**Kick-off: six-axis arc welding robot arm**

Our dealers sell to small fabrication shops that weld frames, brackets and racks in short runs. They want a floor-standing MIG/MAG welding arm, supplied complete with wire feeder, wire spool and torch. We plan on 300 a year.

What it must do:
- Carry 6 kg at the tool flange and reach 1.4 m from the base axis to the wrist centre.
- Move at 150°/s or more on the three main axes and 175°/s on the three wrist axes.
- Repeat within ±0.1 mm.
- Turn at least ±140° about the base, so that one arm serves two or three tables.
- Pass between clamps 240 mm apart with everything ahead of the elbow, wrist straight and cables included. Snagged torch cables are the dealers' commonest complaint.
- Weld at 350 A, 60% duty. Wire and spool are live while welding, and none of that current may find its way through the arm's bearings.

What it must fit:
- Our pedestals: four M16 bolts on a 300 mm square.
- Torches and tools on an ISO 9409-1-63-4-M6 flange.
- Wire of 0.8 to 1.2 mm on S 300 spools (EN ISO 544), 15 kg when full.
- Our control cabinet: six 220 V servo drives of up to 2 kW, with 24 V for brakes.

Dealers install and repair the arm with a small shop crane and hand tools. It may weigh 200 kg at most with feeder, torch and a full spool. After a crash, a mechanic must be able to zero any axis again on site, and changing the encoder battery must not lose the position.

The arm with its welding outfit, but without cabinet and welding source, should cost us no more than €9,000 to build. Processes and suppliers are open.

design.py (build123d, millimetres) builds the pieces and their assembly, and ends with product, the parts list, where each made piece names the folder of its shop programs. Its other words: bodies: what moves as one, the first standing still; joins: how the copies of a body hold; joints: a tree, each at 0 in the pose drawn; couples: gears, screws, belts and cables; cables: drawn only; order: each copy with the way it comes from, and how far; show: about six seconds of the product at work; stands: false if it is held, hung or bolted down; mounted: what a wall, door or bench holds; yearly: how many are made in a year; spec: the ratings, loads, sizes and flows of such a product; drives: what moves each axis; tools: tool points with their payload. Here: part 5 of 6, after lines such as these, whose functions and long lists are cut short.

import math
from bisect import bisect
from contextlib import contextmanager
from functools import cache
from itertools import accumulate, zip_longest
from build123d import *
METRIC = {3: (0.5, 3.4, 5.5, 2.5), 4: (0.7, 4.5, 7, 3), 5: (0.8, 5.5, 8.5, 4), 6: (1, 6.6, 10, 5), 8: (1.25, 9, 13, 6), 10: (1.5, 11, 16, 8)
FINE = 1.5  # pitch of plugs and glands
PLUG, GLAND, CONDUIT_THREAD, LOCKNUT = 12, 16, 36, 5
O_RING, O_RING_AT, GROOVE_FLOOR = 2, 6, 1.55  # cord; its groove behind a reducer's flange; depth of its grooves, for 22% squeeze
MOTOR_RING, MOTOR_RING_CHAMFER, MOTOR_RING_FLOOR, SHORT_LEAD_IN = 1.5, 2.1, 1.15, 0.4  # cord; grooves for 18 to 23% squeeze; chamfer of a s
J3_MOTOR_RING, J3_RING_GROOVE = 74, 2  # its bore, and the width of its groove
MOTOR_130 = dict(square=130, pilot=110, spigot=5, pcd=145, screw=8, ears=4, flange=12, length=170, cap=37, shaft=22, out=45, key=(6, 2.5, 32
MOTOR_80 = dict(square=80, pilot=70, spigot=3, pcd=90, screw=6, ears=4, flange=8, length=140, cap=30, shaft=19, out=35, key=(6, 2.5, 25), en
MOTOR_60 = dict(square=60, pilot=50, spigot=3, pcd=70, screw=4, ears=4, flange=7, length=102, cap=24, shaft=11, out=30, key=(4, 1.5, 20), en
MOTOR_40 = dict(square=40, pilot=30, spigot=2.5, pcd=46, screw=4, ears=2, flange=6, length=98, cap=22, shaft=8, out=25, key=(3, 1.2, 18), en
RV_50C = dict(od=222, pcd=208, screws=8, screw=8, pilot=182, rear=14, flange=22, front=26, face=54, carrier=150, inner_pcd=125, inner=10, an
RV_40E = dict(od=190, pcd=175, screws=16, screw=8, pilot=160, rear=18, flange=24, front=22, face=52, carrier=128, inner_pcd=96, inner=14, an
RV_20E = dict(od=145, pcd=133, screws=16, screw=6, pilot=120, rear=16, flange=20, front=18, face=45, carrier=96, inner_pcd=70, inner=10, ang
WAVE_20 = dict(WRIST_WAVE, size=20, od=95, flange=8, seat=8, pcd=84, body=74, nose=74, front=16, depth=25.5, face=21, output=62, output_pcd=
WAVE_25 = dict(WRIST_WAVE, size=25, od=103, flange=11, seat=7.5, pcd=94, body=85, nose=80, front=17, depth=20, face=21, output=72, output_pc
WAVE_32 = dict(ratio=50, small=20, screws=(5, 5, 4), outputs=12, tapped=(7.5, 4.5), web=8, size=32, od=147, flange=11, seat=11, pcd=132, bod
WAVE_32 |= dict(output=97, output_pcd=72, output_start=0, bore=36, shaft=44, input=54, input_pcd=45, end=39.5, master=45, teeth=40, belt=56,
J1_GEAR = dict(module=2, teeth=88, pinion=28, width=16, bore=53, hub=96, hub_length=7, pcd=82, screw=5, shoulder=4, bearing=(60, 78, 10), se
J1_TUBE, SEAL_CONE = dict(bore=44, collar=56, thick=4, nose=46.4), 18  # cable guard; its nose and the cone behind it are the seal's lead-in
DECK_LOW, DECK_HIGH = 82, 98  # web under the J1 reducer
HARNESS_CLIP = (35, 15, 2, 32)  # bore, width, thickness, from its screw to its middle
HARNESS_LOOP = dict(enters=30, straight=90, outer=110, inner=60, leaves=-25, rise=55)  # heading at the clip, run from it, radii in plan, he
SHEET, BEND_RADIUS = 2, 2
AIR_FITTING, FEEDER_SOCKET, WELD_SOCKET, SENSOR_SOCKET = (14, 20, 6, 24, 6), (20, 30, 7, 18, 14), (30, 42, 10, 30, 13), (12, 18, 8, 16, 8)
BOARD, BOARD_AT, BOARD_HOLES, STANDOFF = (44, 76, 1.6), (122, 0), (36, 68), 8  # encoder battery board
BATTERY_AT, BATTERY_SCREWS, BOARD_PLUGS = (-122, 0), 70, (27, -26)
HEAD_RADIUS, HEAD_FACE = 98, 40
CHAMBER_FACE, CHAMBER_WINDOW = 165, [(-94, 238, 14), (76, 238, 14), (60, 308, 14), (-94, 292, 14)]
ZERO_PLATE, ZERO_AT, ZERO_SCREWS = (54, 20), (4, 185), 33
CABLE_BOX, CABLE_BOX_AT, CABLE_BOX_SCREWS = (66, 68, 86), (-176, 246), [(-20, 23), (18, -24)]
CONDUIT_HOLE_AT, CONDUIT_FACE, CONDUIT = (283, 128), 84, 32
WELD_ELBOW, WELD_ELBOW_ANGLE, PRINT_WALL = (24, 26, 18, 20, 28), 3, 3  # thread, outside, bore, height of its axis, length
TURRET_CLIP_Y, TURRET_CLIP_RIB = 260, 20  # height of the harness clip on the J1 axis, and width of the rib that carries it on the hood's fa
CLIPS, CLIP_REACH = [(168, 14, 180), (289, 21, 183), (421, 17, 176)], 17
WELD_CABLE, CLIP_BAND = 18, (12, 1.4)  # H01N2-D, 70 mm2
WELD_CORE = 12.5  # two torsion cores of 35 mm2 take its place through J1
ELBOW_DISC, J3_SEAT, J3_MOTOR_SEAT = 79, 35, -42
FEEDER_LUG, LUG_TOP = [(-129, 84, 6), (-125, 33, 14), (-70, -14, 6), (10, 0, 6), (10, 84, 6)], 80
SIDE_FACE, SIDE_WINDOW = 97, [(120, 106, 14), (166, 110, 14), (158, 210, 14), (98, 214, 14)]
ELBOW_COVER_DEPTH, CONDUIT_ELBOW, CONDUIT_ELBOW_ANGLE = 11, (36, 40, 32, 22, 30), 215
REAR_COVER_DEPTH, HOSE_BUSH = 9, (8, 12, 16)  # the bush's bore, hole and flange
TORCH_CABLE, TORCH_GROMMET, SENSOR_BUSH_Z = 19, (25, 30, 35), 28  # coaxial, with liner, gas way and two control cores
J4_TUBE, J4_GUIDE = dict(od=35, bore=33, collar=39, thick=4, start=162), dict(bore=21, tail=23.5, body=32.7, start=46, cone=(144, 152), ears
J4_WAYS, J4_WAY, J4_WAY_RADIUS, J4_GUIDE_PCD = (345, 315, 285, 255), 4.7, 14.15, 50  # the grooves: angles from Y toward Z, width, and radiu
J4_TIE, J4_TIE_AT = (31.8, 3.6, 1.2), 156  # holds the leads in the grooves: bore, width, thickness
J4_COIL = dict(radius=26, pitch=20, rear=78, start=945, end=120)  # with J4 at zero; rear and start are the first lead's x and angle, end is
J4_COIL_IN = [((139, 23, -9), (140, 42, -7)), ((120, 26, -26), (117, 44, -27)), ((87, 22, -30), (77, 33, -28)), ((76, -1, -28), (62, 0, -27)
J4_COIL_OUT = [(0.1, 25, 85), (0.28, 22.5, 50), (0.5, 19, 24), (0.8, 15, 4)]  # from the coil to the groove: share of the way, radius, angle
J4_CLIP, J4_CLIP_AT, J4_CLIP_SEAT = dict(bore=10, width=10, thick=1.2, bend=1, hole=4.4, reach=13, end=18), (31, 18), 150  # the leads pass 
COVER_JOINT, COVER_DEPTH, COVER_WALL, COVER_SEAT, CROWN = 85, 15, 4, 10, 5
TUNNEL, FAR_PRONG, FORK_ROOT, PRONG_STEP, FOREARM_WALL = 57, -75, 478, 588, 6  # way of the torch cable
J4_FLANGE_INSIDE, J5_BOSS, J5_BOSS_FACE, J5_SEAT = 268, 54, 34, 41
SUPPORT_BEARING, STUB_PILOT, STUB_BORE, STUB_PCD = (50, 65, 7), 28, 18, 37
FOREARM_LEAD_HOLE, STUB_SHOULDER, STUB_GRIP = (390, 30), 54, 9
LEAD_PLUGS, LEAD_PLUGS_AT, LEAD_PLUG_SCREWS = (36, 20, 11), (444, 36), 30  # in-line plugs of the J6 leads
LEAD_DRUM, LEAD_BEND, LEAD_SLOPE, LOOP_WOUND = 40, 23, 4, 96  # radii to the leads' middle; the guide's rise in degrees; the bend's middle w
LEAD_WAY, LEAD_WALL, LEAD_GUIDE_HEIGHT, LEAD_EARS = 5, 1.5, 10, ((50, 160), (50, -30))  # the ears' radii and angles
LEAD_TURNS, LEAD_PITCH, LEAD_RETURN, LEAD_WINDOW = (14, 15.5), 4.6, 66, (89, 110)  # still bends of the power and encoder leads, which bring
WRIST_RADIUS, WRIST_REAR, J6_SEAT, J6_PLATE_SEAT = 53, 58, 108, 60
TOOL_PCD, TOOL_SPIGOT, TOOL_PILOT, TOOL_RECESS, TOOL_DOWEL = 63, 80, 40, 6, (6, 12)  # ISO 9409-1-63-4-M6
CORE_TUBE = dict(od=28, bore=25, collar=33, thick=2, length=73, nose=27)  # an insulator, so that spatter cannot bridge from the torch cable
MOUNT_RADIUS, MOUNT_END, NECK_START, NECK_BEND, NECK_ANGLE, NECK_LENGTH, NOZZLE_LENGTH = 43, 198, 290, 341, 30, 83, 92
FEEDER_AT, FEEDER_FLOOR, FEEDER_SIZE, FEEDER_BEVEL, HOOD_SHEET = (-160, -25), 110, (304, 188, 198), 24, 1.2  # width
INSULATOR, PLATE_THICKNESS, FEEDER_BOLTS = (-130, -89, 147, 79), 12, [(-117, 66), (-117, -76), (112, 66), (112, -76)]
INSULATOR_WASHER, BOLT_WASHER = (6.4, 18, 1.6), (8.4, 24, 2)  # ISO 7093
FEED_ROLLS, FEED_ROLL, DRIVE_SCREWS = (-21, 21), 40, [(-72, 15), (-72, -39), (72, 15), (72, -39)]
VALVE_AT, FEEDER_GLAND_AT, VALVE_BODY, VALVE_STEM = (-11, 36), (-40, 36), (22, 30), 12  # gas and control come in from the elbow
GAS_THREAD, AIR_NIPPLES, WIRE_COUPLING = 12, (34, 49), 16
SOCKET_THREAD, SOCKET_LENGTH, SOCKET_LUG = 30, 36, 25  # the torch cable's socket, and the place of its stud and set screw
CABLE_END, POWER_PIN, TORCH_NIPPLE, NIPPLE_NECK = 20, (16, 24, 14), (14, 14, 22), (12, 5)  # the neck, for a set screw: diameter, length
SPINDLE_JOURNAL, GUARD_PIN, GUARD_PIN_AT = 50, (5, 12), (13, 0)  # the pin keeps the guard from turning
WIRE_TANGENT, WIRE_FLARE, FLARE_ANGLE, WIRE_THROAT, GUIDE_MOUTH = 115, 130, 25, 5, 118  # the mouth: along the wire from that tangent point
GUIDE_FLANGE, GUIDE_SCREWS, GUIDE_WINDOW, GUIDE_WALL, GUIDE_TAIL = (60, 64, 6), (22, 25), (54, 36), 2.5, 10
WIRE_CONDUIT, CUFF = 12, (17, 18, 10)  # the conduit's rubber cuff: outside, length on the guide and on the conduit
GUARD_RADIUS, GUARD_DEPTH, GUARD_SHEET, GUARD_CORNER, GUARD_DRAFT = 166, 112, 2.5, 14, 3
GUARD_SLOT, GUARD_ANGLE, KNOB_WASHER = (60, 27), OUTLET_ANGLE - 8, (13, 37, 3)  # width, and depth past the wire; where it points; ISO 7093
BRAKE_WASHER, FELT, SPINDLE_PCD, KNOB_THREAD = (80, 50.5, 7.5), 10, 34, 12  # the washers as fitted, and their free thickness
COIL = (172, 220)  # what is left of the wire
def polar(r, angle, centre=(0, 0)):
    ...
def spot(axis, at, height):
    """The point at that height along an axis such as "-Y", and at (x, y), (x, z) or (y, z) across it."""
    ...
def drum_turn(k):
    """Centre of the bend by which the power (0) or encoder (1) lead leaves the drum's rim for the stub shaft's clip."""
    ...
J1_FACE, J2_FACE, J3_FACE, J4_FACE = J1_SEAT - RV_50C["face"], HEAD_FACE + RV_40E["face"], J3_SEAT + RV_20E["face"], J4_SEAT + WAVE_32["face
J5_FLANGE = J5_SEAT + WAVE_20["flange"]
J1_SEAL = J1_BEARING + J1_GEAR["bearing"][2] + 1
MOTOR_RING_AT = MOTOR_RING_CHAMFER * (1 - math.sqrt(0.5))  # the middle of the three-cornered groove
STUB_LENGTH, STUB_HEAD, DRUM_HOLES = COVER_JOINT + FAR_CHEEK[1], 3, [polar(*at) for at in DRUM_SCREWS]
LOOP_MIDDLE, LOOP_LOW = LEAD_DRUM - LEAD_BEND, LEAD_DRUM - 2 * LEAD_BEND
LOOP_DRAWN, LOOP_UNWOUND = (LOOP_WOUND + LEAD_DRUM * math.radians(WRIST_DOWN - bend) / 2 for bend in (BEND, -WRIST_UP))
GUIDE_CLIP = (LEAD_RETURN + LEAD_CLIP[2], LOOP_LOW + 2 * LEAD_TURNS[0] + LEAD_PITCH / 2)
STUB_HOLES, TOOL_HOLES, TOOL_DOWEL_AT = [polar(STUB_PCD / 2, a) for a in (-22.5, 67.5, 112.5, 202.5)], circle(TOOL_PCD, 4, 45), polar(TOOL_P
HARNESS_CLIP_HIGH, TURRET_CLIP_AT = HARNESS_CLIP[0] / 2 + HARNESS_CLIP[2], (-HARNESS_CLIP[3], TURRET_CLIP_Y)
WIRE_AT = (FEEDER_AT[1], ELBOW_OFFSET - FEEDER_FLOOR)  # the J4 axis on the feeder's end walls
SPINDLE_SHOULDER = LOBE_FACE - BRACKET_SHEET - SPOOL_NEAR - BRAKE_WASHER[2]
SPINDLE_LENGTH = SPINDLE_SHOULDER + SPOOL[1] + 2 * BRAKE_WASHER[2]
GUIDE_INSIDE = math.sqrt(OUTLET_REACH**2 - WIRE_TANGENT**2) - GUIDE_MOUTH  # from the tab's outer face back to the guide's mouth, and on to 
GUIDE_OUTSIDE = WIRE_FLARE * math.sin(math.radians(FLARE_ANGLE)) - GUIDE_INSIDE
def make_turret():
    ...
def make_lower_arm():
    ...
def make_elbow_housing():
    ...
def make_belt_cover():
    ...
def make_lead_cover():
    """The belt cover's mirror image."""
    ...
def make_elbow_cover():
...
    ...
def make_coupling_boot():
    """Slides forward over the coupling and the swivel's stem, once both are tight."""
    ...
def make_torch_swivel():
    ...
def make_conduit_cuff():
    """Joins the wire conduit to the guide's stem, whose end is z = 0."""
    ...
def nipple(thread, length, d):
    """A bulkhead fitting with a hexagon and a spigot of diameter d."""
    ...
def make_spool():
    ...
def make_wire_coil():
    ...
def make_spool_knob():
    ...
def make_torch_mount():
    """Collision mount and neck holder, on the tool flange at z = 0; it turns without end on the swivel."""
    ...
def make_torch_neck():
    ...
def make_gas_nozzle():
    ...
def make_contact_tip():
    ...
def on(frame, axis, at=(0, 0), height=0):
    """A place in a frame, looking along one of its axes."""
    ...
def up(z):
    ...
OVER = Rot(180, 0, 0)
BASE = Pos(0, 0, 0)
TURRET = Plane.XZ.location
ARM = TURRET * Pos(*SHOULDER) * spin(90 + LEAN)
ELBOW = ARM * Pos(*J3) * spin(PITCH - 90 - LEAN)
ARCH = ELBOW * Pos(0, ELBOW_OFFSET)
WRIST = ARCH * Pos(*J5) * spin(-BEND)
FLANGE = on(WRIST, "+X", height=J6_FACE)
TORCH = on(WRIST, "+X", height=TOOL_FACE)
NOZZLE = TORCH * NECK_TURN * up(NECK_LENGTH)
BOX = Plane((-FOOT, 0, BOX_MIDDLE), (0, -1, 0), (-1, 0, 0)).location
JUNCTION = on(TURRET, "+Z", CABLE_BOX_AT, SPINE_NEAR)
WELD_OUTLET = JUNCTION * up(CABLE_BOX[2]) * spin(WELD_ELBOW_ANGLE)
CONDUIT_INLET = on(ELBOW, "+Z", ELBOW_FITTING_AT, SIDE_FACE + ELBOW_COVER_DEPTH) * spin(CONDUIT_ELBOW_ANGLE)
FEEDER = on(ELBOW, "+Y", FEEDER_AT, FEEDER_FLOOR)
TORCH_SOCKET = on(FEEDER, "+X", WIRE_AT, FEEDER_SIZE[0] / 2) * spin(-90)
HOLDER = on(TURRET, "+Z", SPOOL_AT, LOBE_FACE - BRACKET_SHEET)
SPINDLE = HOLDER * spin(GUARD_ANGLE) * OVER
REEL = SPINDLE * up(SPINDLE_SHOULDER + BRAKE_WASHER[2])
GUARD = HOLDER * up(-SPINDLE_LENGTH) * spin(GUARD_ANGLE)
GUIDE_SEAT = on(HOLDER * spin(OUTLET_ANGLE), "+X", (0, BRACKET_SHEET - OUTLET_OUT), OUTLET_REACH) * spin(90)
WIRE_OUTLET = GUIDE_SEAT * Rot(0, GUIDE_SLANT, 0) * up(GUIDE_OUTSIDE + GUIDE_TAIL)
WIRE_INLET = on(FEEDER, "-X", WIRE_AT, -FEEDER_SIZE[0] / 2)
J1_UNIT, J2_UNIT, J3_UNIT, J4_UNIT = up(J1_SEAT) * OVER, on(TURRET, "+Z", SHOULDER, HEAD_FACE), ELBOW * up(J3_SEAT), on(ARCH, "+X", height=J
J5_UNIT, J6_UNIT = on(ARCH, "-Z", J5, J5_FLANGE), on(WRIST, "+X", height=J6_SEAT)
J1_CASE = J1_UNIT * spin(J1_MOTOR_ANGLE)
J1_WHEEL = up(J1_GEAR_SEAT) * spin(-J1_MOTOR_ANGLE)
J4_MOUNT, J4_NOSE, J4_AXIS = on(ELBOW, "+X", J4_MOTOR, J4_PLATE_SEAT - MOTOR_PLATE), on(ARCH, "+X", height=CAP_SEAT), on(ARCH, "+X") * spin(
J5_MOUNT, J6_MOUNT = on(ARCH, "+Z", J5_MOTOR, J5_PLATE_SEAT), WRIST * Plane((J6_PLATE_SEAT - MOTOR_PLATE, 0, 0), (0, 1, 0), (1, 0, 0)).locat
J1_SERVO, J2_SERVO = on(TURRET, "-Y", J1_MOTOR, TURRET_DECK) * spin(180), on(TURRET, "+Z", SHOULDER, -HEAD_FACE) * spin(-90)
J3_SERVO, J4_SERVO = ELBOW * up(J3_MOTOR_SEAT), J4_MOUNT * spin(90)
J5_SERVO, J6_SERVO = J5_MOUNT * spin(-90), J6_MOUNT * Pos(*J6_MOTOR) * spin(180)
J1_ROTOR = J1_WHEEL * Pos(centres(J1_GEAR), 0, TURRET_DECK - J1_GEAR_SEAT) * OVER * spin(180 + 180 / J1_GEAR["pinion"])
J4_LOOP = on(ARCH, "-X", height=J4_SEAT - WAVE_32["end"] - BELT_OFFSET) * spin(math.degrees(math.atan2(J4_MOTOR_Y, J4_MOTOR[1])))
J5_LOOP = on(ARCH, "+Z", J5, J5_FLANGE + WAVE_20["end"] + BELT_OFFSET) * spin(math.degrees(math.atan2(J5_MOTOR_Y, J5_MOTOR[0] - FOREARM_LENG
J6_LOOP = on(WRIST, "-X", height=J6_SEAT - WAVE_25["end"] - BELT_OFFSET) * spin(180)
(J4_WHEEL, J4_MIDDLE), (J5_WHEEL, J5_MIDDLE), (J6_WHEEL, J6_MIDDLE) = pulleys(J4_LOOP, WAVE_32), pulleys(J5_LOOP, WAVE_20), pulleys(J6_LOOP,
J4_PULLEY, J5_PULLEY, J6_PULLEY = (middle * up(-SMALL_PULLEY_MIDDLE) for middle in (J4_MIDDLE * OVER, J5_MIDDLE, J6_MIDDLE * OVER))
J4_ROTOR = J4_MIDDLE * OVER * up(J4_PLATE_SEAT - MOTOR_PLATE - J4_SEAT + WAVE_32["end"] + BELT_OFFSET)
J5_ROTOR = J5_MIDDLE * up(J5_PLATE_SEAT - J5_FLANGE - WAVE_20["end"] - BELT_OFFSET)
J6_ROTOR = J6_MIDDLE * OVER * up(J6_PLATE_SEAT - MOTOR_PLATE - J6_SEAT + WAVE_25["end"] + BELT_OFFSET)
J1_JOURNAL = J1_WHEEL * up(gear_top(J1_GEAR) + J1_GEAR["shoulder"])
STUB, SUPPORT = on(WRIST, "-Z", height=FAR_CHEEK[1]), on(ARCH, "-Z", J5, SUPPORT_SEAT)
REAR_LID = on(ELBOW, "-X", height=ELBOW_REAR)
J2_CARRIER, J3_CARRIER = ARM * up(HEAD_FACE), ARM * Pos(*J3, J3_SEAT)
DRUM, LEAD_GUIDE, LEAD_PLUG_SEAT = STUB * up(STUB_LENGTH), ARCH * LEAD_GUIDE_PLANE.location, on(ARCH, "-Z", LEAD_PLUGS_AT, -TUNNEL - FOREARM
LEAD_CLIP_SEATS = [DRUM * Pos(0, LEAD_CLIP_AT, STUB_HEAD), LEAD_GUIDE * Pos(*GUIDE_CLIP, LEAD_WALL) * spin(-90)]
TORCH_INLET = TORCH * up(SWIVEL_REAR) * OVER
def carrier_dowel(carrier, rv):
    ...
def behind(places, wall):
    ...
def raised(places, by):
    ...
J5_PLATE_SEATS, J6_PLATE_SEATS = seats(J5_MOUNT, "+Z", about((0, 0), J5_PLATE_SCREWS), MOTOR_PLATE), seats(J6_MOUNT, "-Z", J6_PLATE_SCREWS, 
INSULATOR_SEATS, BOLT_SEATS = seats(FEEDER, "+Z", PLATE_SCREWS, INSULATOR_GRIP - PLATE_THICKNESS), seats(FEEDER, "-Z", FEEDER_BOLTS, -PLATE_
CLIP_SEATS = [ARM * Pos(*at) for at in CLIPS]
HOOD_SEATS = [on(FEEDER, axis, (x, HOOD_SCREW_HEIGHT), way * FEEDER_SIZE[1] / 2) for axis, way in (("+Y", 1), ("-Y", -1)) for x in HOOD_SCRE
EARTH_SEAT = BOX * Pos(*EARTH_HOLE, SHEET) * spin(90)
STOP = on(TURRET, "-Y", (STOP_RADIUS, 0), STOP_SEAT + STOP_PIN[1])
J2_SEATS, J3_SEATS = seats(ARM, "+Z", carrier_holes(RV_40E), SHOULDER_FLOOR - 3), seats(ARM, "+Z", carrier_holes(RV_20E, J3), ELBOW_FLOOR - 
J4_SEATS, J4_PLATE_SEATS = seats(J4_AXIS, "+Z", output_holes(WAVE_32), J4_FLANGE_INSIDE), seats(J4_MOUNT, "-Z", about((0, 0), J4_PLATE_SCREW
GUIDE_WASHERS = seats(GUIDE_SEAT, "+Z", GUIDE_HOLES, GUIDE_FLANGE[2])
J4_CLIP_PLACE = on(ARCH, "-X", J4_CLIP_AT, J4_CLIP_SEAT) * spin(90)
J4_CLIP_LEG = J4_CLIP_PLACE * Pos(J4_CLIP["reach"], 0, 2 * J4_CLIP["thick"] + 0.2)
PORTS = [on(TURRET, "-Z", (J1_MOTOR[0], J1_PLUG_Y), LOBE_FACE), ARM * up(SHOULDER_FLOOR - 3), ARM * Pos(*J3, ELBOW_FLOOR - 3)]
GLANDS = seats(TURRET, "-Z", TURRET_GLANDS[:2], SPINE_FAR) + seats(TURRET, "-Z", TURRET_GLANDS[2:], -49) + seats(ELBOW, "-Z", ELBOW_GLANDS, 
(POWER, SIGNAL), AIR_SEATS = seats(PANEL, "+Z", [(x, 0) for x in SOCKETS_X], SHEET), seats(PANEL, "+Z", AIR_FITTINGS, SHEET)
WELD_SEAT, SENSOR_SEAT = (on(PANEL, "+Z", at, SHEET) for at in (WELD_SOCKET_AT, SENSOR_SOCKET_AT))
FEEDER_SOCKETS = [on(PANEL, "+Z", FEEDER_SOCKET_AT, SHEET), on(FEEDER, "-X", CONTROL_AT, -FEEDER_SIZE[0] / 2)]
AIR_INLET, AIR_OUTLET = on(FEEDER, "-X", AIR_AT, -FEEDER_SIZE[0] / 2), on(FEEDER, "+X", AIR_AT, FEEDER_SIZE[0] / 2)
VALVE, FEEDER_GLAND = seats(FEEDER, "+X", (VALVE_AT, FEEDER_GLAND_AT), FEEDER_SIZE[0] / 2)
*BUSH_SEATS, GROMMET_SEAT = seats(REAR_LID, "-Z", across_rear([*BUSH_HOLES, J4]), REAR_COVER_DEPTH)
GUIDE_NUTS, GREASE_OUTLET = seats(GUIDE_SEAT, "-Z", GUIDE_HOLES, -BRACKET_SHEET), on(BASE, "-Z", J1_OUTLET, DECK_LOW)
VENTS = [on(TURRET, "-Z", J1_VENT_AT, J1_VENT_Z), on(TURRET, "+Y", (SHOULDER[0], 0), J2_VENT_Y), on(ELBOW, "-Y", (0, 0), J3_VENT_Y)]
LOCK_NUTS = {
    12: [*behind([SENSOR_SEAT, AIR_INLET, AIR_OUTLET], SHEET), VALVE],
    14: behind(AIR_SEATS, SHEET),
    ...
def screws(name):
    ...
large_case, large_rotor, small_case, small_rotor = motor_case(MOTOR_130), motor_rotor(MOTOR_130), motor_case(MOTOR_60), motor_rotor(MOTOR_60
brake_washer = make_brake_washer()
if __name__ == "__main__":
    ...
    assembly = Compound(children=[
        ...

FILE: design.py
        up(DECK_LOW + 2) * make_j1_guard_tube(),  # J1 guard tube-1
        J1_UNIT * reducer_carrier(RV_50C),  # J1 carrier-1
        carrier_dowel(J1_UNIT, RV_50C),  # J1 dowel-1
        J1_CASE * reducer_case(RV_50C, J1_GEAR["hub"] + 1),  # J1 case-1
        J1_CASE * reducer_sleeve(RV_50C, J1_GEAR),  # J1 sleeve-1
        J1_CASE * up(-O_RING_AT) * case_ring(RV_50C),  # J1 O-ring-1
        J1_UNIT * up(RV_50C["face"] + GROOVE_FLOOR / 2) * o_ring(RV_50C["ring"]),  # J1 carrier O-ring-1
        J1_SERVO * up(MOTOR_RING_AT) * o_ring(MOTOR_130["pilot"], MOTOR_RING),  # J1 motor O-ring-1
        J1_WHEEL * make_j1_centre_gear(),  # J1 centre gear-1
        J1_JOURNAL * bearing_ring(J1_GEAR["bearing"], False),  # J1 inner ring-1
        J1_JOURNAL * bearing_ring(J1_GEAR["bearing"], True),  # J1 outer ring-1
        up(J1_SEAL + J1_GEAR["seal"][2]) * OVER * shaft_seal(J1_GEAR["seal"]),  # J1 seal-1
        J1_SERVO * large_case,  # J1 motor-1
        J1_ROTOR * large_rotor,  # J1 rotor-1
        J1_ROTOR * make_j1_pinion(),  # J1 pinion-1
        TURRET * make_turret(),  # Turret-1
        STOP * make_stop_pin(),  # Stop pin-1
        TURRET * up(CHAMBER_FACE) * make_turret_cover(),  # Turret cover-1
        TURRET * Pos(*ZERO_AT, CHAMBER_FACE) * make_zero_plate(),  # Zero plate-1
        JUNCTION * make_cable_box(),  # Cable box-1
        WELD_OUTLET * elbow_fitting(WELD_ELBOW, PRINT_WALL),  # Welding elbow-1

        on(TURRET, "+X", CONDUIT_HOLE_AT, CONDUIT_FACE) * make_conduit_gland(),  # Conduit gland-1
        *[at * make_gland() for at in GLANDS],  # Gland
        *[at * ring(PLUG + 0.2, 15.5, 0, 1.5) for at in PORTS],  # Sealing ring
        *[at * make_grease_plug() for at in raised(PORTS, 1.5)],  # Grease plug
        *[at * make_vent_plug() for at in VENTS],  # Vent plug
        HOLDER * make_spool_bracket(),  # Spool bracket-1
        SPINDLE * make_spool_spindle(),  # Spool spindle-1
        *[SPINDLE * up(z + (BRAKE_WASHER[2] - FELT) / 2) * brake_washer for z in (SPINDLE_SHOULDER, SPINDLE_LENGTH - BRAKE_WASHER[2])],  # Brake washer
        REEL * make_spool(),  # Spool-1
        REEL * make_wire_coil(),  # Welding wire-1
        GUARD * make_spool_guard(),  # Spool guard-1
        GUARD * Pos(*GUARD_PIN_AT, -2) * dowel(*GUARD_PIN),  # Guard pin-1
        SPINDLE * up(SPINDLE_LENGTH + GUARD_SHEET) * ring(*KNOB_WASHER[:2], 0, KNOB_WASHER[2]),  # Knob washer-1
        SPINDLE * up(SPINDLE_LENGTH + GUARD_SHEET + KNOB_WASHER[2]) * make_spool_knob(),  # Spool knob-1
        WIRE_INLET * nipple(WIRE_COUPLING, 26, 13),  # Wire coupling-1
        GUIDE_SEAT * make_wire_guide(),  # Wire guide-1
        *[at * washer(6) for at in GUIDE_WASHERS],  # Wire guide washer
        *[at * make_guide_nut() for at in GUIDE_NUTS],  # Wire guide nut
        WIRE_OUTLET * make_conduit_cuff(),  # Conduit cuff-1
        J2_UNIT * reducer_case(RV_40E, RV_40E["input"] + 1),  # J2 case-1
        J2_CARRIER * reducer_carrier(RV_40E),  # J2 carrier-1
        carrier_dowel(J2_CARRIER, RV_40E),  # J2 dowel-1
        *[at * washer(RV_40E["inner"]) for at in J2_SEATS],  # J2 carrier washer
        J2_SERVO * reducer_input(RV_40E, MOTOR_130, 2 * HEAD_FACE),  # J2 input gear-1
        J2_UNIT * up(-O_RING_AT) * case_ring(RV_40E),  # J2 O-ring-1
        J2_UNIT * up(RV_40E["face"] + GROOVE_FLOOR / 2) * o_ring(RV_40E["ring"]),  # J2 carrier O-ring-1
        J2_SERVO * up(MOTOR_RING_AT) * o_ring(MOTOR_130["pilot"], MOTOR_RING),  # J2 motor O-ring-1
        J2_SERVO * large_case,  # J2 motor-1
        J2_SERVO * large_rotor,  # J2 rotor-1
        ARM * make_lower_arm(),  # Lower arm-1
        *[at * p_clip(WELD_CABLE, *CLIP_BAND, CLIP_REACH) for at in CLIP_SEATS],  # Cable clip
        J3_UNIT * reducer_case(RV_20E, RV_20E["input"] + 1),  # J3 case-1
        J3_CARRIER * reducer_carrier(RV_20E),  # J3 carrier-1
        carrier_dowel(J3_CARRIER, RV_20E),  # J3 dowel-1
        *[at * washer(RV_20E["inner"]) for at in J3_SEATS],  # J3 carrier washer
        J3_SERVO * reducer_input(RV_20E, MOTOR_80, J3_SEAT - J3_MOTOR_SEAT),  # J3 input gear-1
        J3_UNIT * up(-O_RING_AT) * case_ring(RV_20E),  # J3 O-ring-1
        J3_UNIT * up(RV_20E["face"] + GROOVE_FLOOR / 2) * o_ring(RV_20E["ring"]),  # J3 carrier O-ring-1
        J3_SERVO * up(MOTOR_RING_FLOOR / 2) * o_ring(J3_MOTOR_RING, MOTOR_RING),  # J3 motor O-ring-1
        J3_SERVO * motor_case(MOTOR_80),  # J3 motor-1
        J3_SERVO * motor_rotor(MOTOR_80),  # J3 rotor-1
        ELBOW * make_elbow_housing(),  # Elbow housing-1
        ELBOW * up(SIDE_FACE) * make_elbow_cover(),  # Elbow cover-1
        CONDUIT_INLET * elbow_fitting(CONDUIT_ELBOW, COVER_WALL),  # Conduit elbow-1
        REAR_LID * make_rear_cover(),  # Rear cover-1
        *[at * cable_bush(HOSE_BUSH, COVER_WALL) for at in BUSH_SEATS],  # Hose bush
        GROMMET_SEAT * cable_bush(TORCH_GROMMET, COVER_WALL),  # Torch cable bush-1
        J4_NOSE * make_j4_cap(),  # J4 cap-1
        J4_UNIT * wave_housing(WAVE_32),  # J4 housing-1
        J4_UNIT * wave_output(WAVE_32),  # J4 output-1
        J4_WHEEL * OVER * up(WAVE_32["end"]) * wave_generator(WAVE_32),  # J4 wave generator-1
        J4_WHEEL * make_j4_pulley(),  # J4 pulley-1
        J4_LOOP * timing_belt(WAVE_32),  # J4 belt-1
        J4_MOUNT * make_j4_motor_plate(),  # J4 motor plate-1
        *[at * washer(4) for at in J4_PLATE_SEATS],  # J4 plate washer
        J4_SERVO * small_case,  # J4 motor-1
        J4_ROTOR * small_rotor,  # J4 rotor-1
        J4_PULLEY * make_small_pulley(MOTOR_60, WAVE_32),  # J4 motor pulley-1
        J4_CLIP_PLACE * make_j4_lead_clip(),  # J4 lead clip-1
        J4_CLIP_LEG * washer(4),  # J4 clip washer-1
        FEEDER * up(LUG_TOP - FEEDER_FLOOR) * make_feeder_bracket(),  # Feeder bracket-1
        FEEDER * up(-PLATE_THICKNESS) * make_insulating_plate(),  # Insulating plate-1
        FEEDER * make_feeder_chassis(),  # Feeder chassis-1
        FEEDER * up(FEEDER_SIZE[2] - HOOD_SHEET) * make_feeder_hood(),  # Feeder hood-1
        FEEDER * make_feed_drive(),  # Feed drive-1
        *[on(FEEDER, "+Y", (x, WIRE_AT[1] - FEED_ROLL / 2 - 0.5), WIRE_AT[0]) * ring(10, FEED_ROLL, -5, 9) for x in FEED_ROLLS],  # Feed roll
        *[at * make_clinch_nut() for at in behind(HOOD_SEATS, HOOD_SHEET + SHEET)],  # Hood nut
        *[at * ring(*INSULATOR_WASHER[:2], 0, INSULATOR_WASHER[2]) for at in INSULATOR_SEATS],  # Insulator washer
        *[at * ring(*BOLT_WASHER[:2], 0, BOLT_WASHER[2]) for at in BOLT_SEATS],  # Bolt washer
        *[at * make_dome_nut() for at in raised(BOLT_SEATS, BOLT_WASHER[2])],  # Dome nut
        TORCH_SOCKET * make_torch_socket(),  # Torch socket-1
        TORCH_SOCKET * up(SOCKET_LENGTH) * make_power_pin(),  # Power pin-1
        TORCH_SOCKET * up(SOCKET_LENGTH) * make_pin_boot(),  # Pin boot-1
        VALVE * make_gas_valve(),  # Gas valve-1
        FEEDER_GLAND * make_gland(),  # Feeder gland-1
        AIR_INLET * nipple(GAS_THREAD, AIR_NIPPLES[0], 8),  # Air inlet-1
        AIR_OUTLET * nipple(GAS_THREAD, AIR_NIPPLES[1], 8),  # Air outlet-1
        ARCH * make_forearm(),  # Forearm-1
        on(ARCH, "+X", height=J4_FACE) * make_j4_guard_tube(),  # J4 guard tube-1
        J4_AXIS * make_j4_cable_guide(),  # J4 cable guide-1
        J4_AXIS * up(J4_TIE_AT) * cable_tie(*J4_TIE),  # J4 lead tie-1
        *[at * washer(5) for at in J4_SEATS],  # J4 output washer
        ARCH * up(COVER_JOINT) * make_belt_cover(),  # Belt cover-1
        on(ARCH, "-Z", height=-COVER_JOINT) * make_lead_cover(),  # Lead cover-1
        LEAD_PLUG_SEAT * make_lead_plugs(),  # Lead plugs-1
        LEAD_GUIDE * make_lead_guide(),  # Lead guide-1
        J5_MOUNT * make_j5_motor_plate(),  # J5 motor plate-1
        *[at * washer(5) for at in J5_PLATE_SEATS],  # J5 plate washer
        J5_SERVO * small_case,  # J5 motor-1
        J5_ROTOR * small_rotor,  # J5 rotor-1
        J5_PULLEY * make_small_pulley(MOTOR_60, WAVE_20),  # J5 motor pulley-1
        J5_LOOP * timing_belt(WAVE_20),  # J5 belt-1
        J5_WHEEL * make_large_pulley(),  # Large pulley-1
        J5_UNIT * wave_housing(WAVE_20),  # J5 housing-1
        on(WRIST, "-Z", height=J5_FLANGE) * wave_output(WAVE_20),  # J5 output-1
        J5_WHEEL * OVER * up(WAVE_20["end"]) * wave_generator(WAVE_20),  # J5 wave generator-1
        SUPPORT * bearing_ring(SUPPORT_BEARING, False),  # J5 inner ring-1
        SUPPORT * bearing_ring(SUPPORT_BEARING, True, sealed=True),  # J5 outer ring-1
        WRIST * make_wrist_body(),  # Wrist body-1
        STUB * make_stub_shaft(),  # Stub shaft-1
        STUB * make_spacer_ring(),  # Spacer ring-1
        DRUM * make_lead_drum(),  # Lead drum-1
        *[at * make_lead_clip() for at in LEAD_CLIP_SEATS],  # Lead clip
        J6_MOUNT * make_j6_motor_plate(),  # J6 motor plate-1
        *[at * washer(4) for at in J6_PLATE_SEATS],  # J6 plate washer
        J6_MOUNT * make_wrist_motor_cover(),  # Wrist motor cover-1
        J6_SERVO * motor_case(MOTOR_40),  # J6 motor-1
        J6_ROTOR * motor_rotor(MOTOR_40),  # J6 rotor-1
        J6_PULLEY * make_small_pulley(MOTOR_40, WAVE_25),  # J6 motor pulley-1
        J6_LOOP * timing_belt(WAVE_25),  # J6 belt-1
        J6_WHEEL * make_j6_pulley(),  # J6 pulley-1
        J6_UNIT * wave_housing(WAVE_25),  # J6 housing-1
        J6_UNIT * wave_output(WAVE_25),  # J6 output-1
        J6_WHEEL * OVER * up(WAVE_25["end"]) * wave_generator(WAVE_25),  # J6 wave generator-1
        FLANGE * make_tool_flange(),  # Tool flange-1
        TORCH * OVER * up(TOOL_RECESS + CORE_TUBE["thick"]) * make_j6_core_tube(),  # J6 core tube-1
        TORCH * Pos(*TOOL_DOWEL_AT, 5 - TOOL_DOWEL[1]) * dowel(*TOOL_DOWEL),  # Tool dowel-1
        TORCH * make_torch_mount(),  # Torch mount-1
        TORCH * make_torch_swivel(),  # Torch swivel-1
        TORCH_INLET * make_torch_coupling(),  # Torch coupling-1
        TORCH_INLET * make_coupling_boot(),  # Coupling boot-1
        TORCH * make_torch_neck(),  # Torch neck-1
        NOZZLE * make_gas_nozzle(),  # Gas nozzle-1
        NOZZLE * make_contact_tip(),  # Contact tip-1
        *[at * lock_nut(12) for at in LOCK_NUTS[12]],  # Lock nut M12
        *[at * lock_nut(14) for at in LOCK_NUTS[14]],  # Lock nut M14
        *[at * lock_nut(16) for at in LOCK_NUTS[16]],  # Lock nut M16
        *[at * lock_nut(20) for at in LOCK_NUTS[20]],  # Lock nut M20
        *[at * lock_nut(24) for at in LOCK_NUTS[24]],  # Lock nut M24
        *[at * lock_nut(30) for at in LOCK_NUTS[30]],  # Lock nut M30
        *[at * lock_nut(36) for at in LOCK_NUTS[36]],  # Lock nut M36
        *screws("Rear box screw"),  # Rear box screw
        *screws("Earth screw"),  # Earth screw
        *screws("Harness clip screw"),  # Harness clip screw
        *screws("Tray screw with thread lock"),  # Tray screw with thread lock
        *screws("Board screw"),  # Board screw
        *screws("Battery screw"),  # Battery screw
        *screws("Socket screw"),  # Socket screw
        *screws("Panel screw"),  # Panel screw
        *screws("Pointer screw"),  # Pointer screw
        *screws("J1 carrier screw"),  # J1 carrier screw
        *screws("J1 case screw"),  # J1 case screw
        *screws("J1 gear screw"),  # J1 gear screw
        *screws("J1 set screw"),  # J1 set screw
        *screws("J1 motor screw"),  # J1 motor screw
        *screws("Buffer screw"),  # Buffer screw
        *screws("Turret clip screw"),  # Turret clip screw
        *screws("Turret cover screw"),  # Turret cover screw
        *screws("Zero plate screw"),  # Zero plate screw
        *screws("Cable box screw"),  # Cable box screw
        *screws("Spool bracket screw"),  # Spool bracket screw
        *screws("Spindle screw"),  # Spindle screw
        *screws("Wire guide screw"),  # Wire guide screw
        *screws("J2 case screw"),  # J2 case screw
        *screws("J2 motor screw"),  # J2 motor screw
        *screws("J2 input screw"),  # J2 input screw
        *screws("J2 carrier screw"),  # J2 carrier screw
        *screws("J3 carrier screw"),  # J3 carrier screw
        *screws("Clip screw"),  # Clip screw
        *screws("J3 case screw"),  # J3 case screw
        *screws("J3 motor screw"),  # J3 motor screw
        *screws("J3 input screw"),  # J3 input screw
        *screws("J4 flange screw"),  # J4 flange screw
        *screws("J4 pulley screw"),  # J4 pulley screw
        *screws("J4 set screw"),  # J4 set screw
        *screws("J4 motor screw"),  # J4 motor screw
        *screws("J4 plate screw"),  # J4 plate screw
        *screws("J4 clip screw"),  # J4 clip screw
        *screws("J4 cap screw"),  # J4 cap screw
        *screws("Elbow cover screw"),  # Elbow cover screw
        *screws("Rear cover screw"),  # Rear cover screw
        *screws("Lug screw"),  # Lug screw
        *screws("Insulator screw"),  # Insulator screw
        *screws("Feeder bolt"),  # Feeder bolt
        *screws("Drive screw"),  # Drive screw
        *screws("Hood screw"),  # Hood screw
        *screws("Pin set screw"),  # Pin set screw
        *screws("J4 output screw"),  # J4 output screw
        *screws("J4 guide screw"),  # J4 guide screw
        *screws("J5 flange screw"),  # J5 flange screw
        *screws("J5 pulley screw"),  # J5 pulley screw
        *screws("J5 set screw"),  # J5 set screw
        *screws("J5 motor screw"),  # J5 motor screw
        *screws("J5 plate screw"),  # J5 plate screw
        *screws("Belt cover screw"),  # Belt cover screw
        *screws("Lead cover screw"),  # Lead cover screw
        *screws("Lead plug screw"),  # Lead plug screw
        *screws("Lead guide screw"),  # Lead guide screw
        *screws("Lead clip screw"),  # Lead clip screw
        *screws("Lead drum screw"),  # Lead drum screw
        *screws("J5 output screw"),  # J5 output screw
        *screws("Stub shaft screw"),  # Stub shaft screw
        *screws("J6 flange screw"),  # J6 flange screw
        *screws("J6 pulley screw"),  # J6 pulley screw
        *screws("J6 set screw"),  # J6 set screw
        *screws("J6 motor screw"),  # J6 motor screw
        *screws("J6 plate screw"),  # J6 plate screw
        *screws("Motor cover screw"),  # Motor cover screw
        *screws("J6 output screw"),  # J6 output screw
        *screws("Torch screw"),  # Torch screw
        *screws("Coupling set screw"),  # Coupling set screw
    ])


# ---------------------------------------------------------------- cables
def xyz(v):
    return [round(c, 4) for c in v]


def way(body, frame, *points):
    """Stops of a cable on one body."""
    return [(body, (frame * Pos(*p)).position) for p in points]


def headings(stops):
    """At each stop, the direction of the arc through it and its neighbours."""
    chords = [b[1] - a[1] for a, b in zip(stops, stops[1:])]
    between = [(u * (v.length / u.length) + v * (u.length / v.length)).normalized() for u, v in zip(chords, chords[1:])]
    return [chords[0].normalized(), *between, chords[-1].normalized()]


def beside(stops, a, b):
    """A strand of a bundle: a along y at the start."""
    out, across = [], Vector(0, 1, 0)
    for (body, at), ahead in zip(stops, headings(stops)):
        across = (across - ahead * across.dot(ahead)).normalized()
        out.append((body, at + across * a + ahead.cross(across) * b))
    return out


def cable(d, stops, finish="black rubber"):
    return {"d": d, "finish": finish, "through": [[body, xyz(at), xyz(ahead)] for (body, at), ahead in zip(stops, headings(stops))]}


def from_panel(seat, deep, x=0, y=0):
    return way("base", seat, (x, y, -deep), (x, y, -deep - 6))


def through_j1(place, side=1):
    """Through the base's clip, clockwise round the loop, and up the J1 guard tube at that place to the top of the turret's clip."""
    x, y = place[0], side * place[1]
    (enters, straight, outer, inner, leaves, rise), half = HARNESS_LOOP.values(), HARNESS_CLIP[1] / 2
    below, left, _ = Vector(x, y).rotate(Axis.Z, -leaves)
    mouth, centre = DECK_LOW + 2 - J1_TUBE["thick"], polar(-rise, leaves, polar(inner, leaves - 90))
    high, low = DECK_LOW - HARNESS_CLIP_HIGH - below, mouth - rise - below
    first, last = enters + 90, leaves - 270
    between = math.degrees(math.atan2(centre[1], centre[0]) + math.acos((outer - inner) / math.hypot(*centre)))  # where a straight joins the two arcs
    arc = lambda r, start, end, steps, middle=(0, 0): [polar(r, start + (end - start) * k / steps, middle) for k in range(steps + 1)]
    plan = [polar(run - straight, enters, polar(outer + left, first)) for run in (-half, half)] + arc(outer + left, first, between, 8) + arc(inner + left, between, last, 6, centre)
    loop = [(*at, low + (high - low) * share) for at, share in zip_longest(plan, HARNESS_LEVELS, fillvalue=0)]
    bend = [(*polar(run, leaves, plan[-1]), z) for run, z in arc(rise + below, -90, 0, 4, (0, mouth))[1:]]
    return way("base", BASE, *loop, *bend, (x, y, DECK_HIGH)) + way("turret", BASE, *((x, y, TURRET_CLIP_Y + run) for run in (-half, half)))


def to_motor(body, servo, motor, socket, *points):
    """The last stretch to a motor's power (0) or encoder (1) socket, by points in the motor's frame."""
    return way(body, servo, *points, (motor["reach"], 0, -motor["sockets"][socket][0]))


def through_gland(body, k):
    return way(body, GLANDS[k], (0, 0, -22), (0, 0, -8), (0, 0, 25), (0, 0, 30))


def through_bush(k):
    return way("elbow", BUSH_SEATS[k], (0, 0, 14), (0, 0, -4))


def through_j4(k):
    """A wrist lead passes the clip, runs back toward the rear cover, coils forward round the guide's tail, and enters its groove."""
    (radius, pitch, rear, start, end), groove, mouth = J4_COIL.values(), J4_WAYS[k], J4_GUIDE["cone"][1]
    back = [Vector(first) + (Vector(last) - Vector(first)) * k / (len(J4_WAYS) - 1) for first, last in J4_COIL_IN]
    coil = [(rear + pitch * ((start - a) / 360 - k / len(J4_WAYS)), *polar(radius, a)) for a in range(start, groove + end - 1, -30)]
    front = coil[-1][0]
    out = [(front + (mouth - front) * share, *polar(r, groove + a)) for share, r, a in J4_COIL_OUT]
    still = [(x, *polar(J4_WAY_RADIUS, groove)) for x in (mouth, J4_TIE_AT, J4_FLANGE_INSIDE - 4, J4_FLANGE_INSIDE + 4)]
    return beside(J4_CLIP_WAY, *polar(3, J4_BUNDLE[k])) + way("elbow", ARCH, *back, *coil) + in_forearm(*out, *still)


def in_forearm(*points):
    return way("forearm", ARCH, *points)

def to_plugs(k):
    """The J6 power (0) or encoder (1) lead goes out through the far wall to its plug under the lead cover."""
    (x, y), (plugs, row) = FOREARM_LEAD_HOLE, LEAD_PLUGS_AT
    end = plugs - LEAD_PLUGS[0] / 2
    return way("forearm", ARCH * Pos(0, (k - 0.5) * LEAD_PITCH), (330, -3, -24), (x - 18, y - 7, -43), (x - 1, y, -59), (x + 14, y + 4, -68), (end - 6, row, PLUG_HEIGHT), (end, row, PLUG_HEIGHT))


def from_plugs(k):
    """It rises into the lead guide, passes the clip there, and runs by the rolling loop and round the drum to the stub shaft's clip; from there onward it lies still."""
    (plugs, row), across, r, behind_face = LEAD_PLUGS_AT, (k - 0.5) * LEAD_PITCH, LEAD_TURNS[k], -MOTOR_40["sockets"][k][0]
    low, stacked, high = LEAD_WALL + LEAD_PITCH / 2, LEAD_WALL + 2.3 + 4.3 * k, STUB_HEAD + LEAD_PITCH / 2
    end, y, back = plugs + LEAD_PLUGS[0] / 2, GUIDE_CLIP[1] + across, LEAD_TURNS[0] + k * LEAD_PITCH / 2
    run = in_forearm((end, row + across, PLUG_HEIGHT), (end + 12, row + across, PLUG_HEIGHT))
    run += way("forearm", LEAD_GUIDE, (145, y, -15.5), (120, y, -11.5), (106, y, -4), (97, y, 1.6), (87, y, low), (GUIDE_CLIP[0], y, low))
    run += way("forearm", LEAD_GUIDE, *((*polar(back, 90 + 30 * n, (LEAD_RETURN, LOOP_LOW + back)), low + (stacked - low) * min(n, 4) / 4) for n in range(7)), ((LEAD_RETURN + LOOP_DRAWN) / 2, LOOP_LOW, stacked))
    run += way("forearm", LEAD_GUIDE, *((*polar(LEAD_BEND, a, (LOOP_DRAWN, LOOP_MIDDLE)), stacked) for a in range(-90, 91, 30)), (LOOP_DRAWN - 14, LEAD_DRUM, stacked), (16, LEAD_DRUM, stacked))
    run += way("forearm", LEAD_GUIDE, *((*polar(LEAD_DRUM, a), stacked) for a in (90, 115, 140)))
    centre = drum_turn(k)
    leaves = math.degrees(math.atan2(centre[1], centre[0]))
    run += way("wrist", DRUM, *((*polar(LEAD_DRUM, leaves - a), stacked) for a in (150, 125, 100, 75, 50, 30, 12)))
    run += way("wrist", DRUM, *((*polar(r, leaves + (180 - leaves) * n / 5, centre), stacked + (high - stacked) * share) for n, share in enumerate(LEAD_LEVELS[k])))
    run += way("wrist", WRIST, *((-across, *polar(13.5, a, (-11, 13.5 - COVER_JOINT - high))) for a in range(-90, 91, 30)), (-across, -21, -63.4), (-across - 2, -32, -60))
    return run + to_motor("wrist", J6_SERVO, MOTOR_40, k, (49 - 4 * k, 11, behind_face + 19 - 4 * k), (46 - 4 * k, 3, behind_face + 5), (30, 0, behind_face))


PLUG_HEIGHT = -TUNNEL - FOREARM_WALL - LEAD_PLUGS[2] / 2
LEAD_LEVELS = (0, 0.2, 0.7, 1, 1, 1), (0, 0, 0, 0.3, 0.8, 1)  # how the two leads come to one level, along their bends in the drum
J4_BUNDLE, J4_CLIP_MIDDLE = (0, 90, 270, 180), (J4_CLIP_SEAT - J4_CLIP["bore"] / 2 - J4_CLIP["thick"], J4_CLIP_AT[0])
J4_CLIP_WAY = way("elbow", ARCH, (147, -18, 50), (144, -8, 47), (142, 28, 31), *((*J4_CLIP_MIDDLE, J4_CLIP_AT[1] + z) for z in (5, -5)))
CONDUIT_WAY = way("turret", TURRET, (CONDUIT_FACE + 2, *CONDUIT_HOLE_AT), (CONDUIT_FACE + 16, *CONDUIT_HOLE_AT), (140, 298, 135), (179, 337, 149))
CONDUIT_WAY += way("lower arm", ARM, (-62, -15, 158), (-18, -36, 154), (36, -28, 148), (105, 2, 141), (200, 18, 142), (300, 22, 143), (400, 15, 139), (465, 8, 132), (520, 3, 140), (570, 0, 152))
CONDUIT_WAY += way("elbow", ELBOW, (45, 62, 151), (84, 93, 136)) + way("elbow", CONDUIT_INLET, (CONDUIT_ELBOW[4] + 8, 0, CONDUIT_ELBOW[3]), (CONDUIT_ELBOW[3], 0, CONDUIT_ELBOW[3]))
HARNESS_LEVELS = (1, 1, 0.5, 0.12)  # how the harness sinks from the base's clip to the tray
J1_TRUNK, J1_WELD, J1_POWER, J1_ENCODER = (-7.2, 0), (9.9, 6.3), (1.8, 13.4), (-5.6, 13.9)  # places in the bundle, 36 across; the last three are taken on both sides
TRUNK = way("base", BASE, (-184, 30, 77)) + through_j1(J1_TRUNK) + way("turret", TURRET, (-16, 294, 6), (-34, 316, 47), (-10, 302, 99), (39, 286, 123), (CONDUIT_FACE - 12, *CONDUIT_HOLE_AT))
TRUNK += CONDUIT_WAY + way("elbow", CONDUIT_INLET, (0.293 * CONDUIT_ELBOW[3], 0, 0.707 * CONDUIT_ELBOW[3]), (0, 0, 0), (0, 0, -20))


def strand(k):
    """One of ten thin lines that lie round the J3 power cable, from the rear box to the elbow."""
    return beside(TRUNK, *polar(8, 36 * k))


def in_elbow(*points):
    return way("elbow", ELBOW, *points)


def in_feeder(*points):
    return way("elbow", FEEDER, *points)


def in_turret(*points):
    return way("turret", TURRET, *points)


def weld_core(side, in_box, in_hood):
    """One of the two cores from the welding socket to the cable box's elbow; at each end they share a ferrule of 70 mm2."""
    apart = side * WELD_CORE / 2
    start = from_panel(WELD_SEAT, WELD_SOCKET[3], -apart) + way("base", BASE, *in_box)
    return start + through_j1(J1_WELD, side) + in_turret(*in_hood) + way("turret", JUNCTION, *((0, apart, z) for z in (-8, 10, CABLE_BOX[2] - PRINT_WALL - LOCKNUT)))


# The torch cable bows in the fork, so that it is still 12 mm longer than its way with the wrist straight
TORCH_WAY = way("elbow", TORCH_SOCKET, (0, 0, SOCKET_LENGTH + POWER_PIN[2]), (0, 0, 70)) + way("elbow", ARCH, (J4_TUBE["start"], 0, 0)) + in_forearm((J4_FLANGE_INSIDE, 0, 0), (300, 0, 0), (370, 0, 0), (440, 14, 0), (520, 35, 0), (590, 39, 0))
TORCH_WAY += way("wrist", WRIST, (-19, -20, 0), (34, -1, 0), (J6_PLATE_SEAT - 4, 0, 0)) + way("swivel", WRIST, (J6_PLATE_SEAT + 12, 0, 0)) + way("swivel", TORCH_INLET, (0, 0, TORCH_NIPPLE[2]))
WIRE_LOOP = way("turret", BASE, (-250, 264, 524), (-290, 212, 494), (-336, 108, 458), (-390, -62, 436)) + way("lower arm", BASE, (-442, -280, 460), (-490, -446, 506), (-548, -516, 582))
WIRE_LOOP += way("elbow", BASE, (-574, -484, 690), (-562, -354, 758), (-568, -174, 782), (-556, -56, 820), (-526, -10, 860))
CLIPPED = [(x + along, y + CLIP_REACH, z + WELD_CABLE / 2 + CLIP_BAND[1]) for x, y, z in CLIPS for along in (-8, 8)]
VALVE_OUTLET, WIRE_RUN = -SHEET - VALVE_BODY[1] - 8, GUIDE_MOUTH + GUIDE_INSIDE + GUIDE_OUTSIDE + GUIDE_TAIL
BOARD_EDGE, POWER_LEAD, ENCODER_LEAD = BOX * Pos(*BOARD_AT, STANDOFF + BOARD[2]), "orange rubber", "black rubber"

# Rails, all but the battery's 3.6 V from the control cabinet or the welding source, whose cables end at the rear panel:
#   3 x 220 V AC from six servo drivers, by the power socket: J1 and J2 2 kW, 10 A, 30 A peak, 4 x 1.5 mm2; J3 750 W, 4.2 A, 13 A peak, 4 x 0.75 mm2;
#     J4 and J5 200 W, 1.6 A, 4.8 A peak, and J6 100 W, 1 A, 3 A peak, 4 x 0.35 mm2. Each driver trips on overload. The phases of J1 and J2 take two pins each.
#   Earth: from the power socket to the base's own screw, and by the fourth core of each power cable to its motor and link.
#     The feeder's box holds nothing above 24 V but the welding circuit, and is insulated on purpose.
#   24 V DC, 4 A, from the cabinet's brake relays: a pair in each power cable lifts that motor's spring brake.
#   5 V DC, 0.2 A from each driver, and its data pair, by the signal socket: one encoder cable a motor.
#   3.6 V, 1 mA, from the lithium pack through the battery board to the signal socket: the six encoders keep count while the power is off.
#   24 V DC, 5 A, from the welding source, by the feeder socket: feed motor and gas valve. Welding current: 350 A at 60% duty, 70 mm2 (2 x 35 mm2 through J1), by the welding socket.
#   24 V DC, 10 mA, by the sensor socket: the torch mount's collision switch, through the torch cable's two cores and the swivel's slip rings. It and the stop buttons on cabinet and pendant open both
#     channels of the drivers' safe torque off and drop the brake relays.
# Shielding gas, 15 l/min at 4 bar: first gas fitting, blue hose, valve in the feeder, torch socket, torch cable, swivel, neck, nozzle. Hoses are listed as cables
# Old grease leaves the J1 reducer by a hose to the third fitting, whose plug is pulled for it.
# The second fitting, the feeder's rear socket and its line for blow-out air are spare, and nothing is plugged into them.
# The wire conduit, 1.66 m, and the welding cable's bow across J2 are long enough for the whole of the joints' ranges.
# All that passes J1 is sheathed in PUR and made for torsion: robot cable for +-360 degrees a metre; welding cores and gas hose for +-180. Between the two harness clips
# the lines are greased and not tied together, so that each turns and slides by itself; the clips are tightened with J1 at zero, before the tray goes on.
# The four wrist leads have 425 to 500 mm between the J4 clip and the tie. They are greased, not tied together, and coiled with J4 at zero, before the rear cover goes on.
# The harness is threaded with bare crimp contacts, which then click into the plugs' inserts; the wrist leads are drag-chain cable, and those of J6, which flex most, part at in-line plugs.
CABLES = [
    cable(9, from_panel(POWER, 16, 8, 16) + way("base", BASE, (-215, 84, 92), (-201, 65, 82), (-171, 51, 69)) + through_j1(J1_POWER) + in_turret((-7, 292, -14), (-65, 310, 9), (-100, 292, 29), (-148, 260, 31)) + through_gland("turret", 0) + in_turret((-162, 252, -95), (-128, 274, -112)) + to_motor("turret", J1_SERVO, MOTOR_130, 0, (96, 0, -86)), POWER_LEAD),
    cable(6, from_panel(SIGNAL, 16, 8, 16) + way("base", BASE, (-228, 46, 97)) + through_j1(J1_ENCODER) + in_turret((-22, 296, -9), (-76, 297, 13), (-101, 293, 19), (-161, 282, 12)) + through_gland("turret", 1) + in_turret((-160, 282, -104), (-126, 296, -136), (-112, 330, -140), (-116, 356, -133), (-119, 370, -121)) + to_motor("turret", J1_SERVO, MOTOR_130, 1), ENCODER_LEAD),
    cable(9, from_panel(POWER, 16, -8, 16) + way("base", BASE, (-208, 84, 73), (-203, 59, 66), (-183, 32, 61)) + through_j1(J1_POWER, -1) + in_turret((8, 292, 19), (27, 312, 19), (94, 311, 20)) + through_gland("turret", 2) + in_turret((130, 292, -122), (154, 316, -149)) + to_motor("turret", J2_SERVO, MOTOR_130, 0, (100, 0, -112)), POWER_LEAD),
    cable(6, from_panel(SIGNAL, 16, -8, 16) + way("base", BASE, (-192, 14, 66)) + through_j1(J1_ENCODER, -1) + in_turret((1, 291, 23), (75, 300, 24), (100, 295, 17)) + through_gland("turret", 3) + in_turret((158, 280, -140), (162, 300, -184)) + to_motor("turret", J2_SERVO, MOTOR_130, 1, (100, 0, -152)), ENCODER_LEAD),
    cable(7, from_panel(POWER, 16, 0, 5) + way("base", BASE, (-220, 74, 84)) + TRUNK + in_elbow((134, 128, 36), (120, 104, 8), (105, 68, -10)) + through_gland("elbow", 4) + in_elbow((98, 46, -114), (84, 14, -132)) + to_motor("elbow", J3_SERVO, MOTOR_80, 0, (62, 0, -92)), POWER_LEAD),
    cable(5, from_panel(SIGNAL, 16, 0, 5) + strand(0) + in_elbow((144, 124, 36), (138, 100, 6), (131, 74, -12)) + through_gland("elbow", 5) + in_elbow((122, 52, -126), (92, 12, -162)) + to_motor("elbow", J3_SERVO, MOTOR_80, 1, (62, 0, -124)), ENCODER_LEAD),
    cable(4.5, from_panel(POWER, 16, 8, -6) + way("base", BASE, (-221, 78, 82)) + strand(2) + in_elbow((132, 160, 62), (114, 194, 42), (92, 214, 28), (69, 224, 8), (62, 226, -20)) + to_motor("elbow", J4_SERVO, MOTOR_60, 0, (39, 14, -88)), POWER_LEAD),
    cable(4, from_panel(SIGNAL, 16, 8, -6) + strand(1) + in_elbow((127, 158, 60), (110, 190, 38), (88, 209, 27), (64, 220, 8), (57, 224, -20)) + to_motor("elbow", J4_SERVO, MOTOR_60, 1, (38, 14, -97)), ENCODER_LEAD),
    cable(4.5, from_panel(POWER, 16, -8, -6) + way("base", BASE, (-222, 66, 76)) + strand(6) + through_j4(0) + to_motor("forearm", J5_SERVO, MOTOR_60, 0, (38, -30, -78), (36, -10, -84)), POWER_LEAD),
    cable(4, from_panel(SIGNAL, 16, -8, -6) + strand(4) + through_j4(1) + to_motor("forearm", J5_SERVO, MOTOR_60, 1, (41, -30, -83), (37, -10, -94)), ENCODER_LEAD),
    cable(4.5, from_panel(POWER, 16, 0, -18) + way("base", BASE, (-222, 72, 70)) + strand(3) + through_j4(3) + to_plugs(0), POWER_LEAD),
    cable(4.5, from_plugs(0), POWER_LEAD),
    cable(4, from_panel(SIGNAL, 16, 0, -18) + strand(5) + through_j4(2) + to_plugs(1), ENCODER_LEAD),
    cable(4, from_plugs(1), ENCODER_LEAD),
    cable(3, from_panel(SENSOR_SEAT, SENSOR_SOCKET[3]) + strand(7) + in_elbow((134, 152, 56), (120, 152, 39), (102, 154, 30), (76, 176, 35)) + through_bush(2) + way("elbow", TORCH_SOCKET, (22, 0, SOCKET_LENGTH + 8), (CABLE_END / 2, 0, SOCKET_LENGTH + 6))),
    cable(6, way("base", GREASE_OUTLET, (0, 0, 18), (0, 0, 24)) + way("base", BASE, (-8, -40, 42), (-30, -42, 35), (-90, -46, 44), (-165, -50, 72), (-205, -84, 108)) + from_panel(AIR_SEATS[2], AIR_FITTING[3])[::-1], "black plastic"),
    cable(6, from_panel(AIR_SEATS[0], AIR_FITTING[3]) + strand(8) + in_elbow((132, 150, 52), (116, 148, 16), (88, 146, -9)) + through_bush(0) + way("elbow", VALVE, (0, 0, VALVE_STEM)), "blue plastic"),
    cable(6, way("elbow", VALVE, (0, 0, VALVE_OUTLET), (0, 0, VALVE_OUTLET - 3)) + in_feeder((88, -11, 56), (104, -18, 79)) + way("elbow", TORCH_SOCKET, (0, -9, -26), (0, -9, -20)), "blue plastic"),
    cable(5, from_panel(FEEDER_SOCKETS[0], FEEDER_SOCKET[3]) + way("base", BASE, (-228, -52, 66)) + strand(9) + in_elbow((130, 156, 54), (112, 152, 28), (88, 147, 17)) + through_bush(1) + way("elbow", FEEDER_GLAND, (0, 0, 25), (0, 0, -8), (0, 0, -20)) + in_feeder((102, -26, 20), (88, 10, 20), (62, 40, 36), (29, 46, 46))),
    cable(3, way("elbow", VALVE, (0, VALVE_BODY[0] / 2 + 36, -17), (0, VALVE_BODY[0] / 2 + 42, -17)) + in_feeder((116, 58, 40), (70, 64, 52), (32, 64, 58))),
    cable(WELD_CORE, weld_core(1, [(-215, -14, 58), (-166, 39, 50)], [(-4, 305, -10), (-48, 323, -14), (-94, 308, -14), (-169, 261, 20)])),
    cable(WELD_CORE, weld_core(-1, [(-187, -10, 46), (-161, 27, 44)], [(-10, 313, 2), (-76, 317, -2), (-97, 302, -2), (-148, 248, 13)])),
    cable(WELD_CABLE, way("turret", WELD_OUTLET, (WELD_ELBOW[3], 0, WELD_ELBOW[3]), (WELD_ELBOW[4] + 6, 0, WELD_ELBOW[3])) + in_turret((-66, 253, 196), (1, 272, 240), (67, 314, 270), (116, 366, 272)) + way("lower arm", ARM, (4, 36, 246), (76, 28, 206), *CLIPPED, (500, 42, 184)) + in_elbow((-52, 16, 178), (-48, 80, 166), (-26, 134, 140), (6, 170, 96)) + way("elbow", TORCH_SOCKET, (40, 0, SOCKET_LUG), (24, 0, SOCKET_LUG))),
    cable(CONDUIT, CONDUIT_WAY, "black plastic"),
    cable(TORCH_CABLE, TORCH_WAY),
    cable(3, way("flange", TORCH, (0, MOUNT_RADIUS, 6), (0, 48, 18), (0, 49, 48), (0, 39, 76), (0, 25, 96))),
    cable(WIRE_CONDUIT, way("turret", WIRE_OUTLET, (0, 0, 0), (0, 0, CUFF[2] + 2)) + WIRE_LOOP + way("elbow", WIRE_INLET, (0, 0, 40), (0, 0, 26))),
    cable(1.2, way("turret", WIRE_OUTLET, (WIRE_TANGENT - COIL[1] / 2 - 0.6, 0, -WIRE_RUN), (2.2, 0, -WIRE_RUN / 2), (0.6, 0, -30), (0, 0, 0)), "copper"),
    cable(5, way("elbow", TORCH_SOCKET, (0, 9, -20), (0, 9, -26)) + in_feeder((96, 10, 74), (60, 46, 62), (32, 52, 58))),
    cable(5, way("elbow", FEEDER_SOCKETS[1], (0, 0, -18), (0, 0, -24)) + in_feeder((-100, -44, 44), (-92, 20, 48), (-60, 50, 56), (-32, 52, 58))),
    cable(6, way("elbow", AIR_INLET, (0, 0, -16), (0, 0, -24)) + way("elbow", AIR_OUTLET, (0, 0, -24), (0, 0, -16)), "black plastic"),
    cable(3.8, from_panel(POWER, 16, 0, 26) + way("base", BOX, (-100, 46, 50), (-86, 52, 20)) + way("base", EARTH_SEAT, (30, 0, 3.5), (16, 0, 2.8)), "green and yellow plastic"),
    cable(2.5, way("base", BOX, (BATTERY_AT[0] + 16, 10, STANDOFF + 9), (-70, 48, 20), (0, 58, 16), (80, 50, 24), (BOARD_AT[0] - 6, 32, 28)) + way("base", BOARD_EDGE, (0, BOARD_PLUGS[0], 6)), "red plastic"),
    cable(4, way("base", BOARD_EDGE, (0, BOARD_PLUGS[1], 6), (0, BOARD_PLUGS[1], 16)) + way("base", BOX, (90, -52, 40), (0, -54, 46), (-46, -34, 66)) + from_panel(SIGNAL, 16, 0, -26)[::-1], "grey plastic"),
]


# ---------------------------------------------------------------- pieces
def made(name, material, finish):
    return {name: {"folder": name.lower().replace(" ", "_"), "material": material, "finish": finish}}


def bought(name, what, material, finish, grams, threads=(), **more):
    return {name: {"bought": what, "material": material, "finish": finish, "grams": grams, **({"threads": list(threads)} if threads else {}), **more}}


def thread(male, d, start, end, points=((0, 0),), pitch=None, axis="+Z"):
    return [{"male": male, "d": d, "pitch": pitch or METRIC[d][0], "from": xyz(spot(axis, at, start)), "to": xyz(spot(axis, at, end))} for at in points]


def fine(male, d, start, end):
    return thread(male, d, start, end, pitch=FINE if d >= GLAND else 1)


def servo(joint, motor, rating, case, rotor):
    what = f"AC servo motor {rating}, 220 V, {motor['square']} mm flange, 24 V brake, oil seal, 23-bit absolute encoder"
    end = thread(False, motor["end_screw"], motor["out"], motor["out"] - 2.5 * motor["end_screw"])
    return bought(f"{joint} motor", what, "aluminium A380", "black paint", case) | bought(f"{joint} rotor", what, "steel C45", "steel", rotor, end)
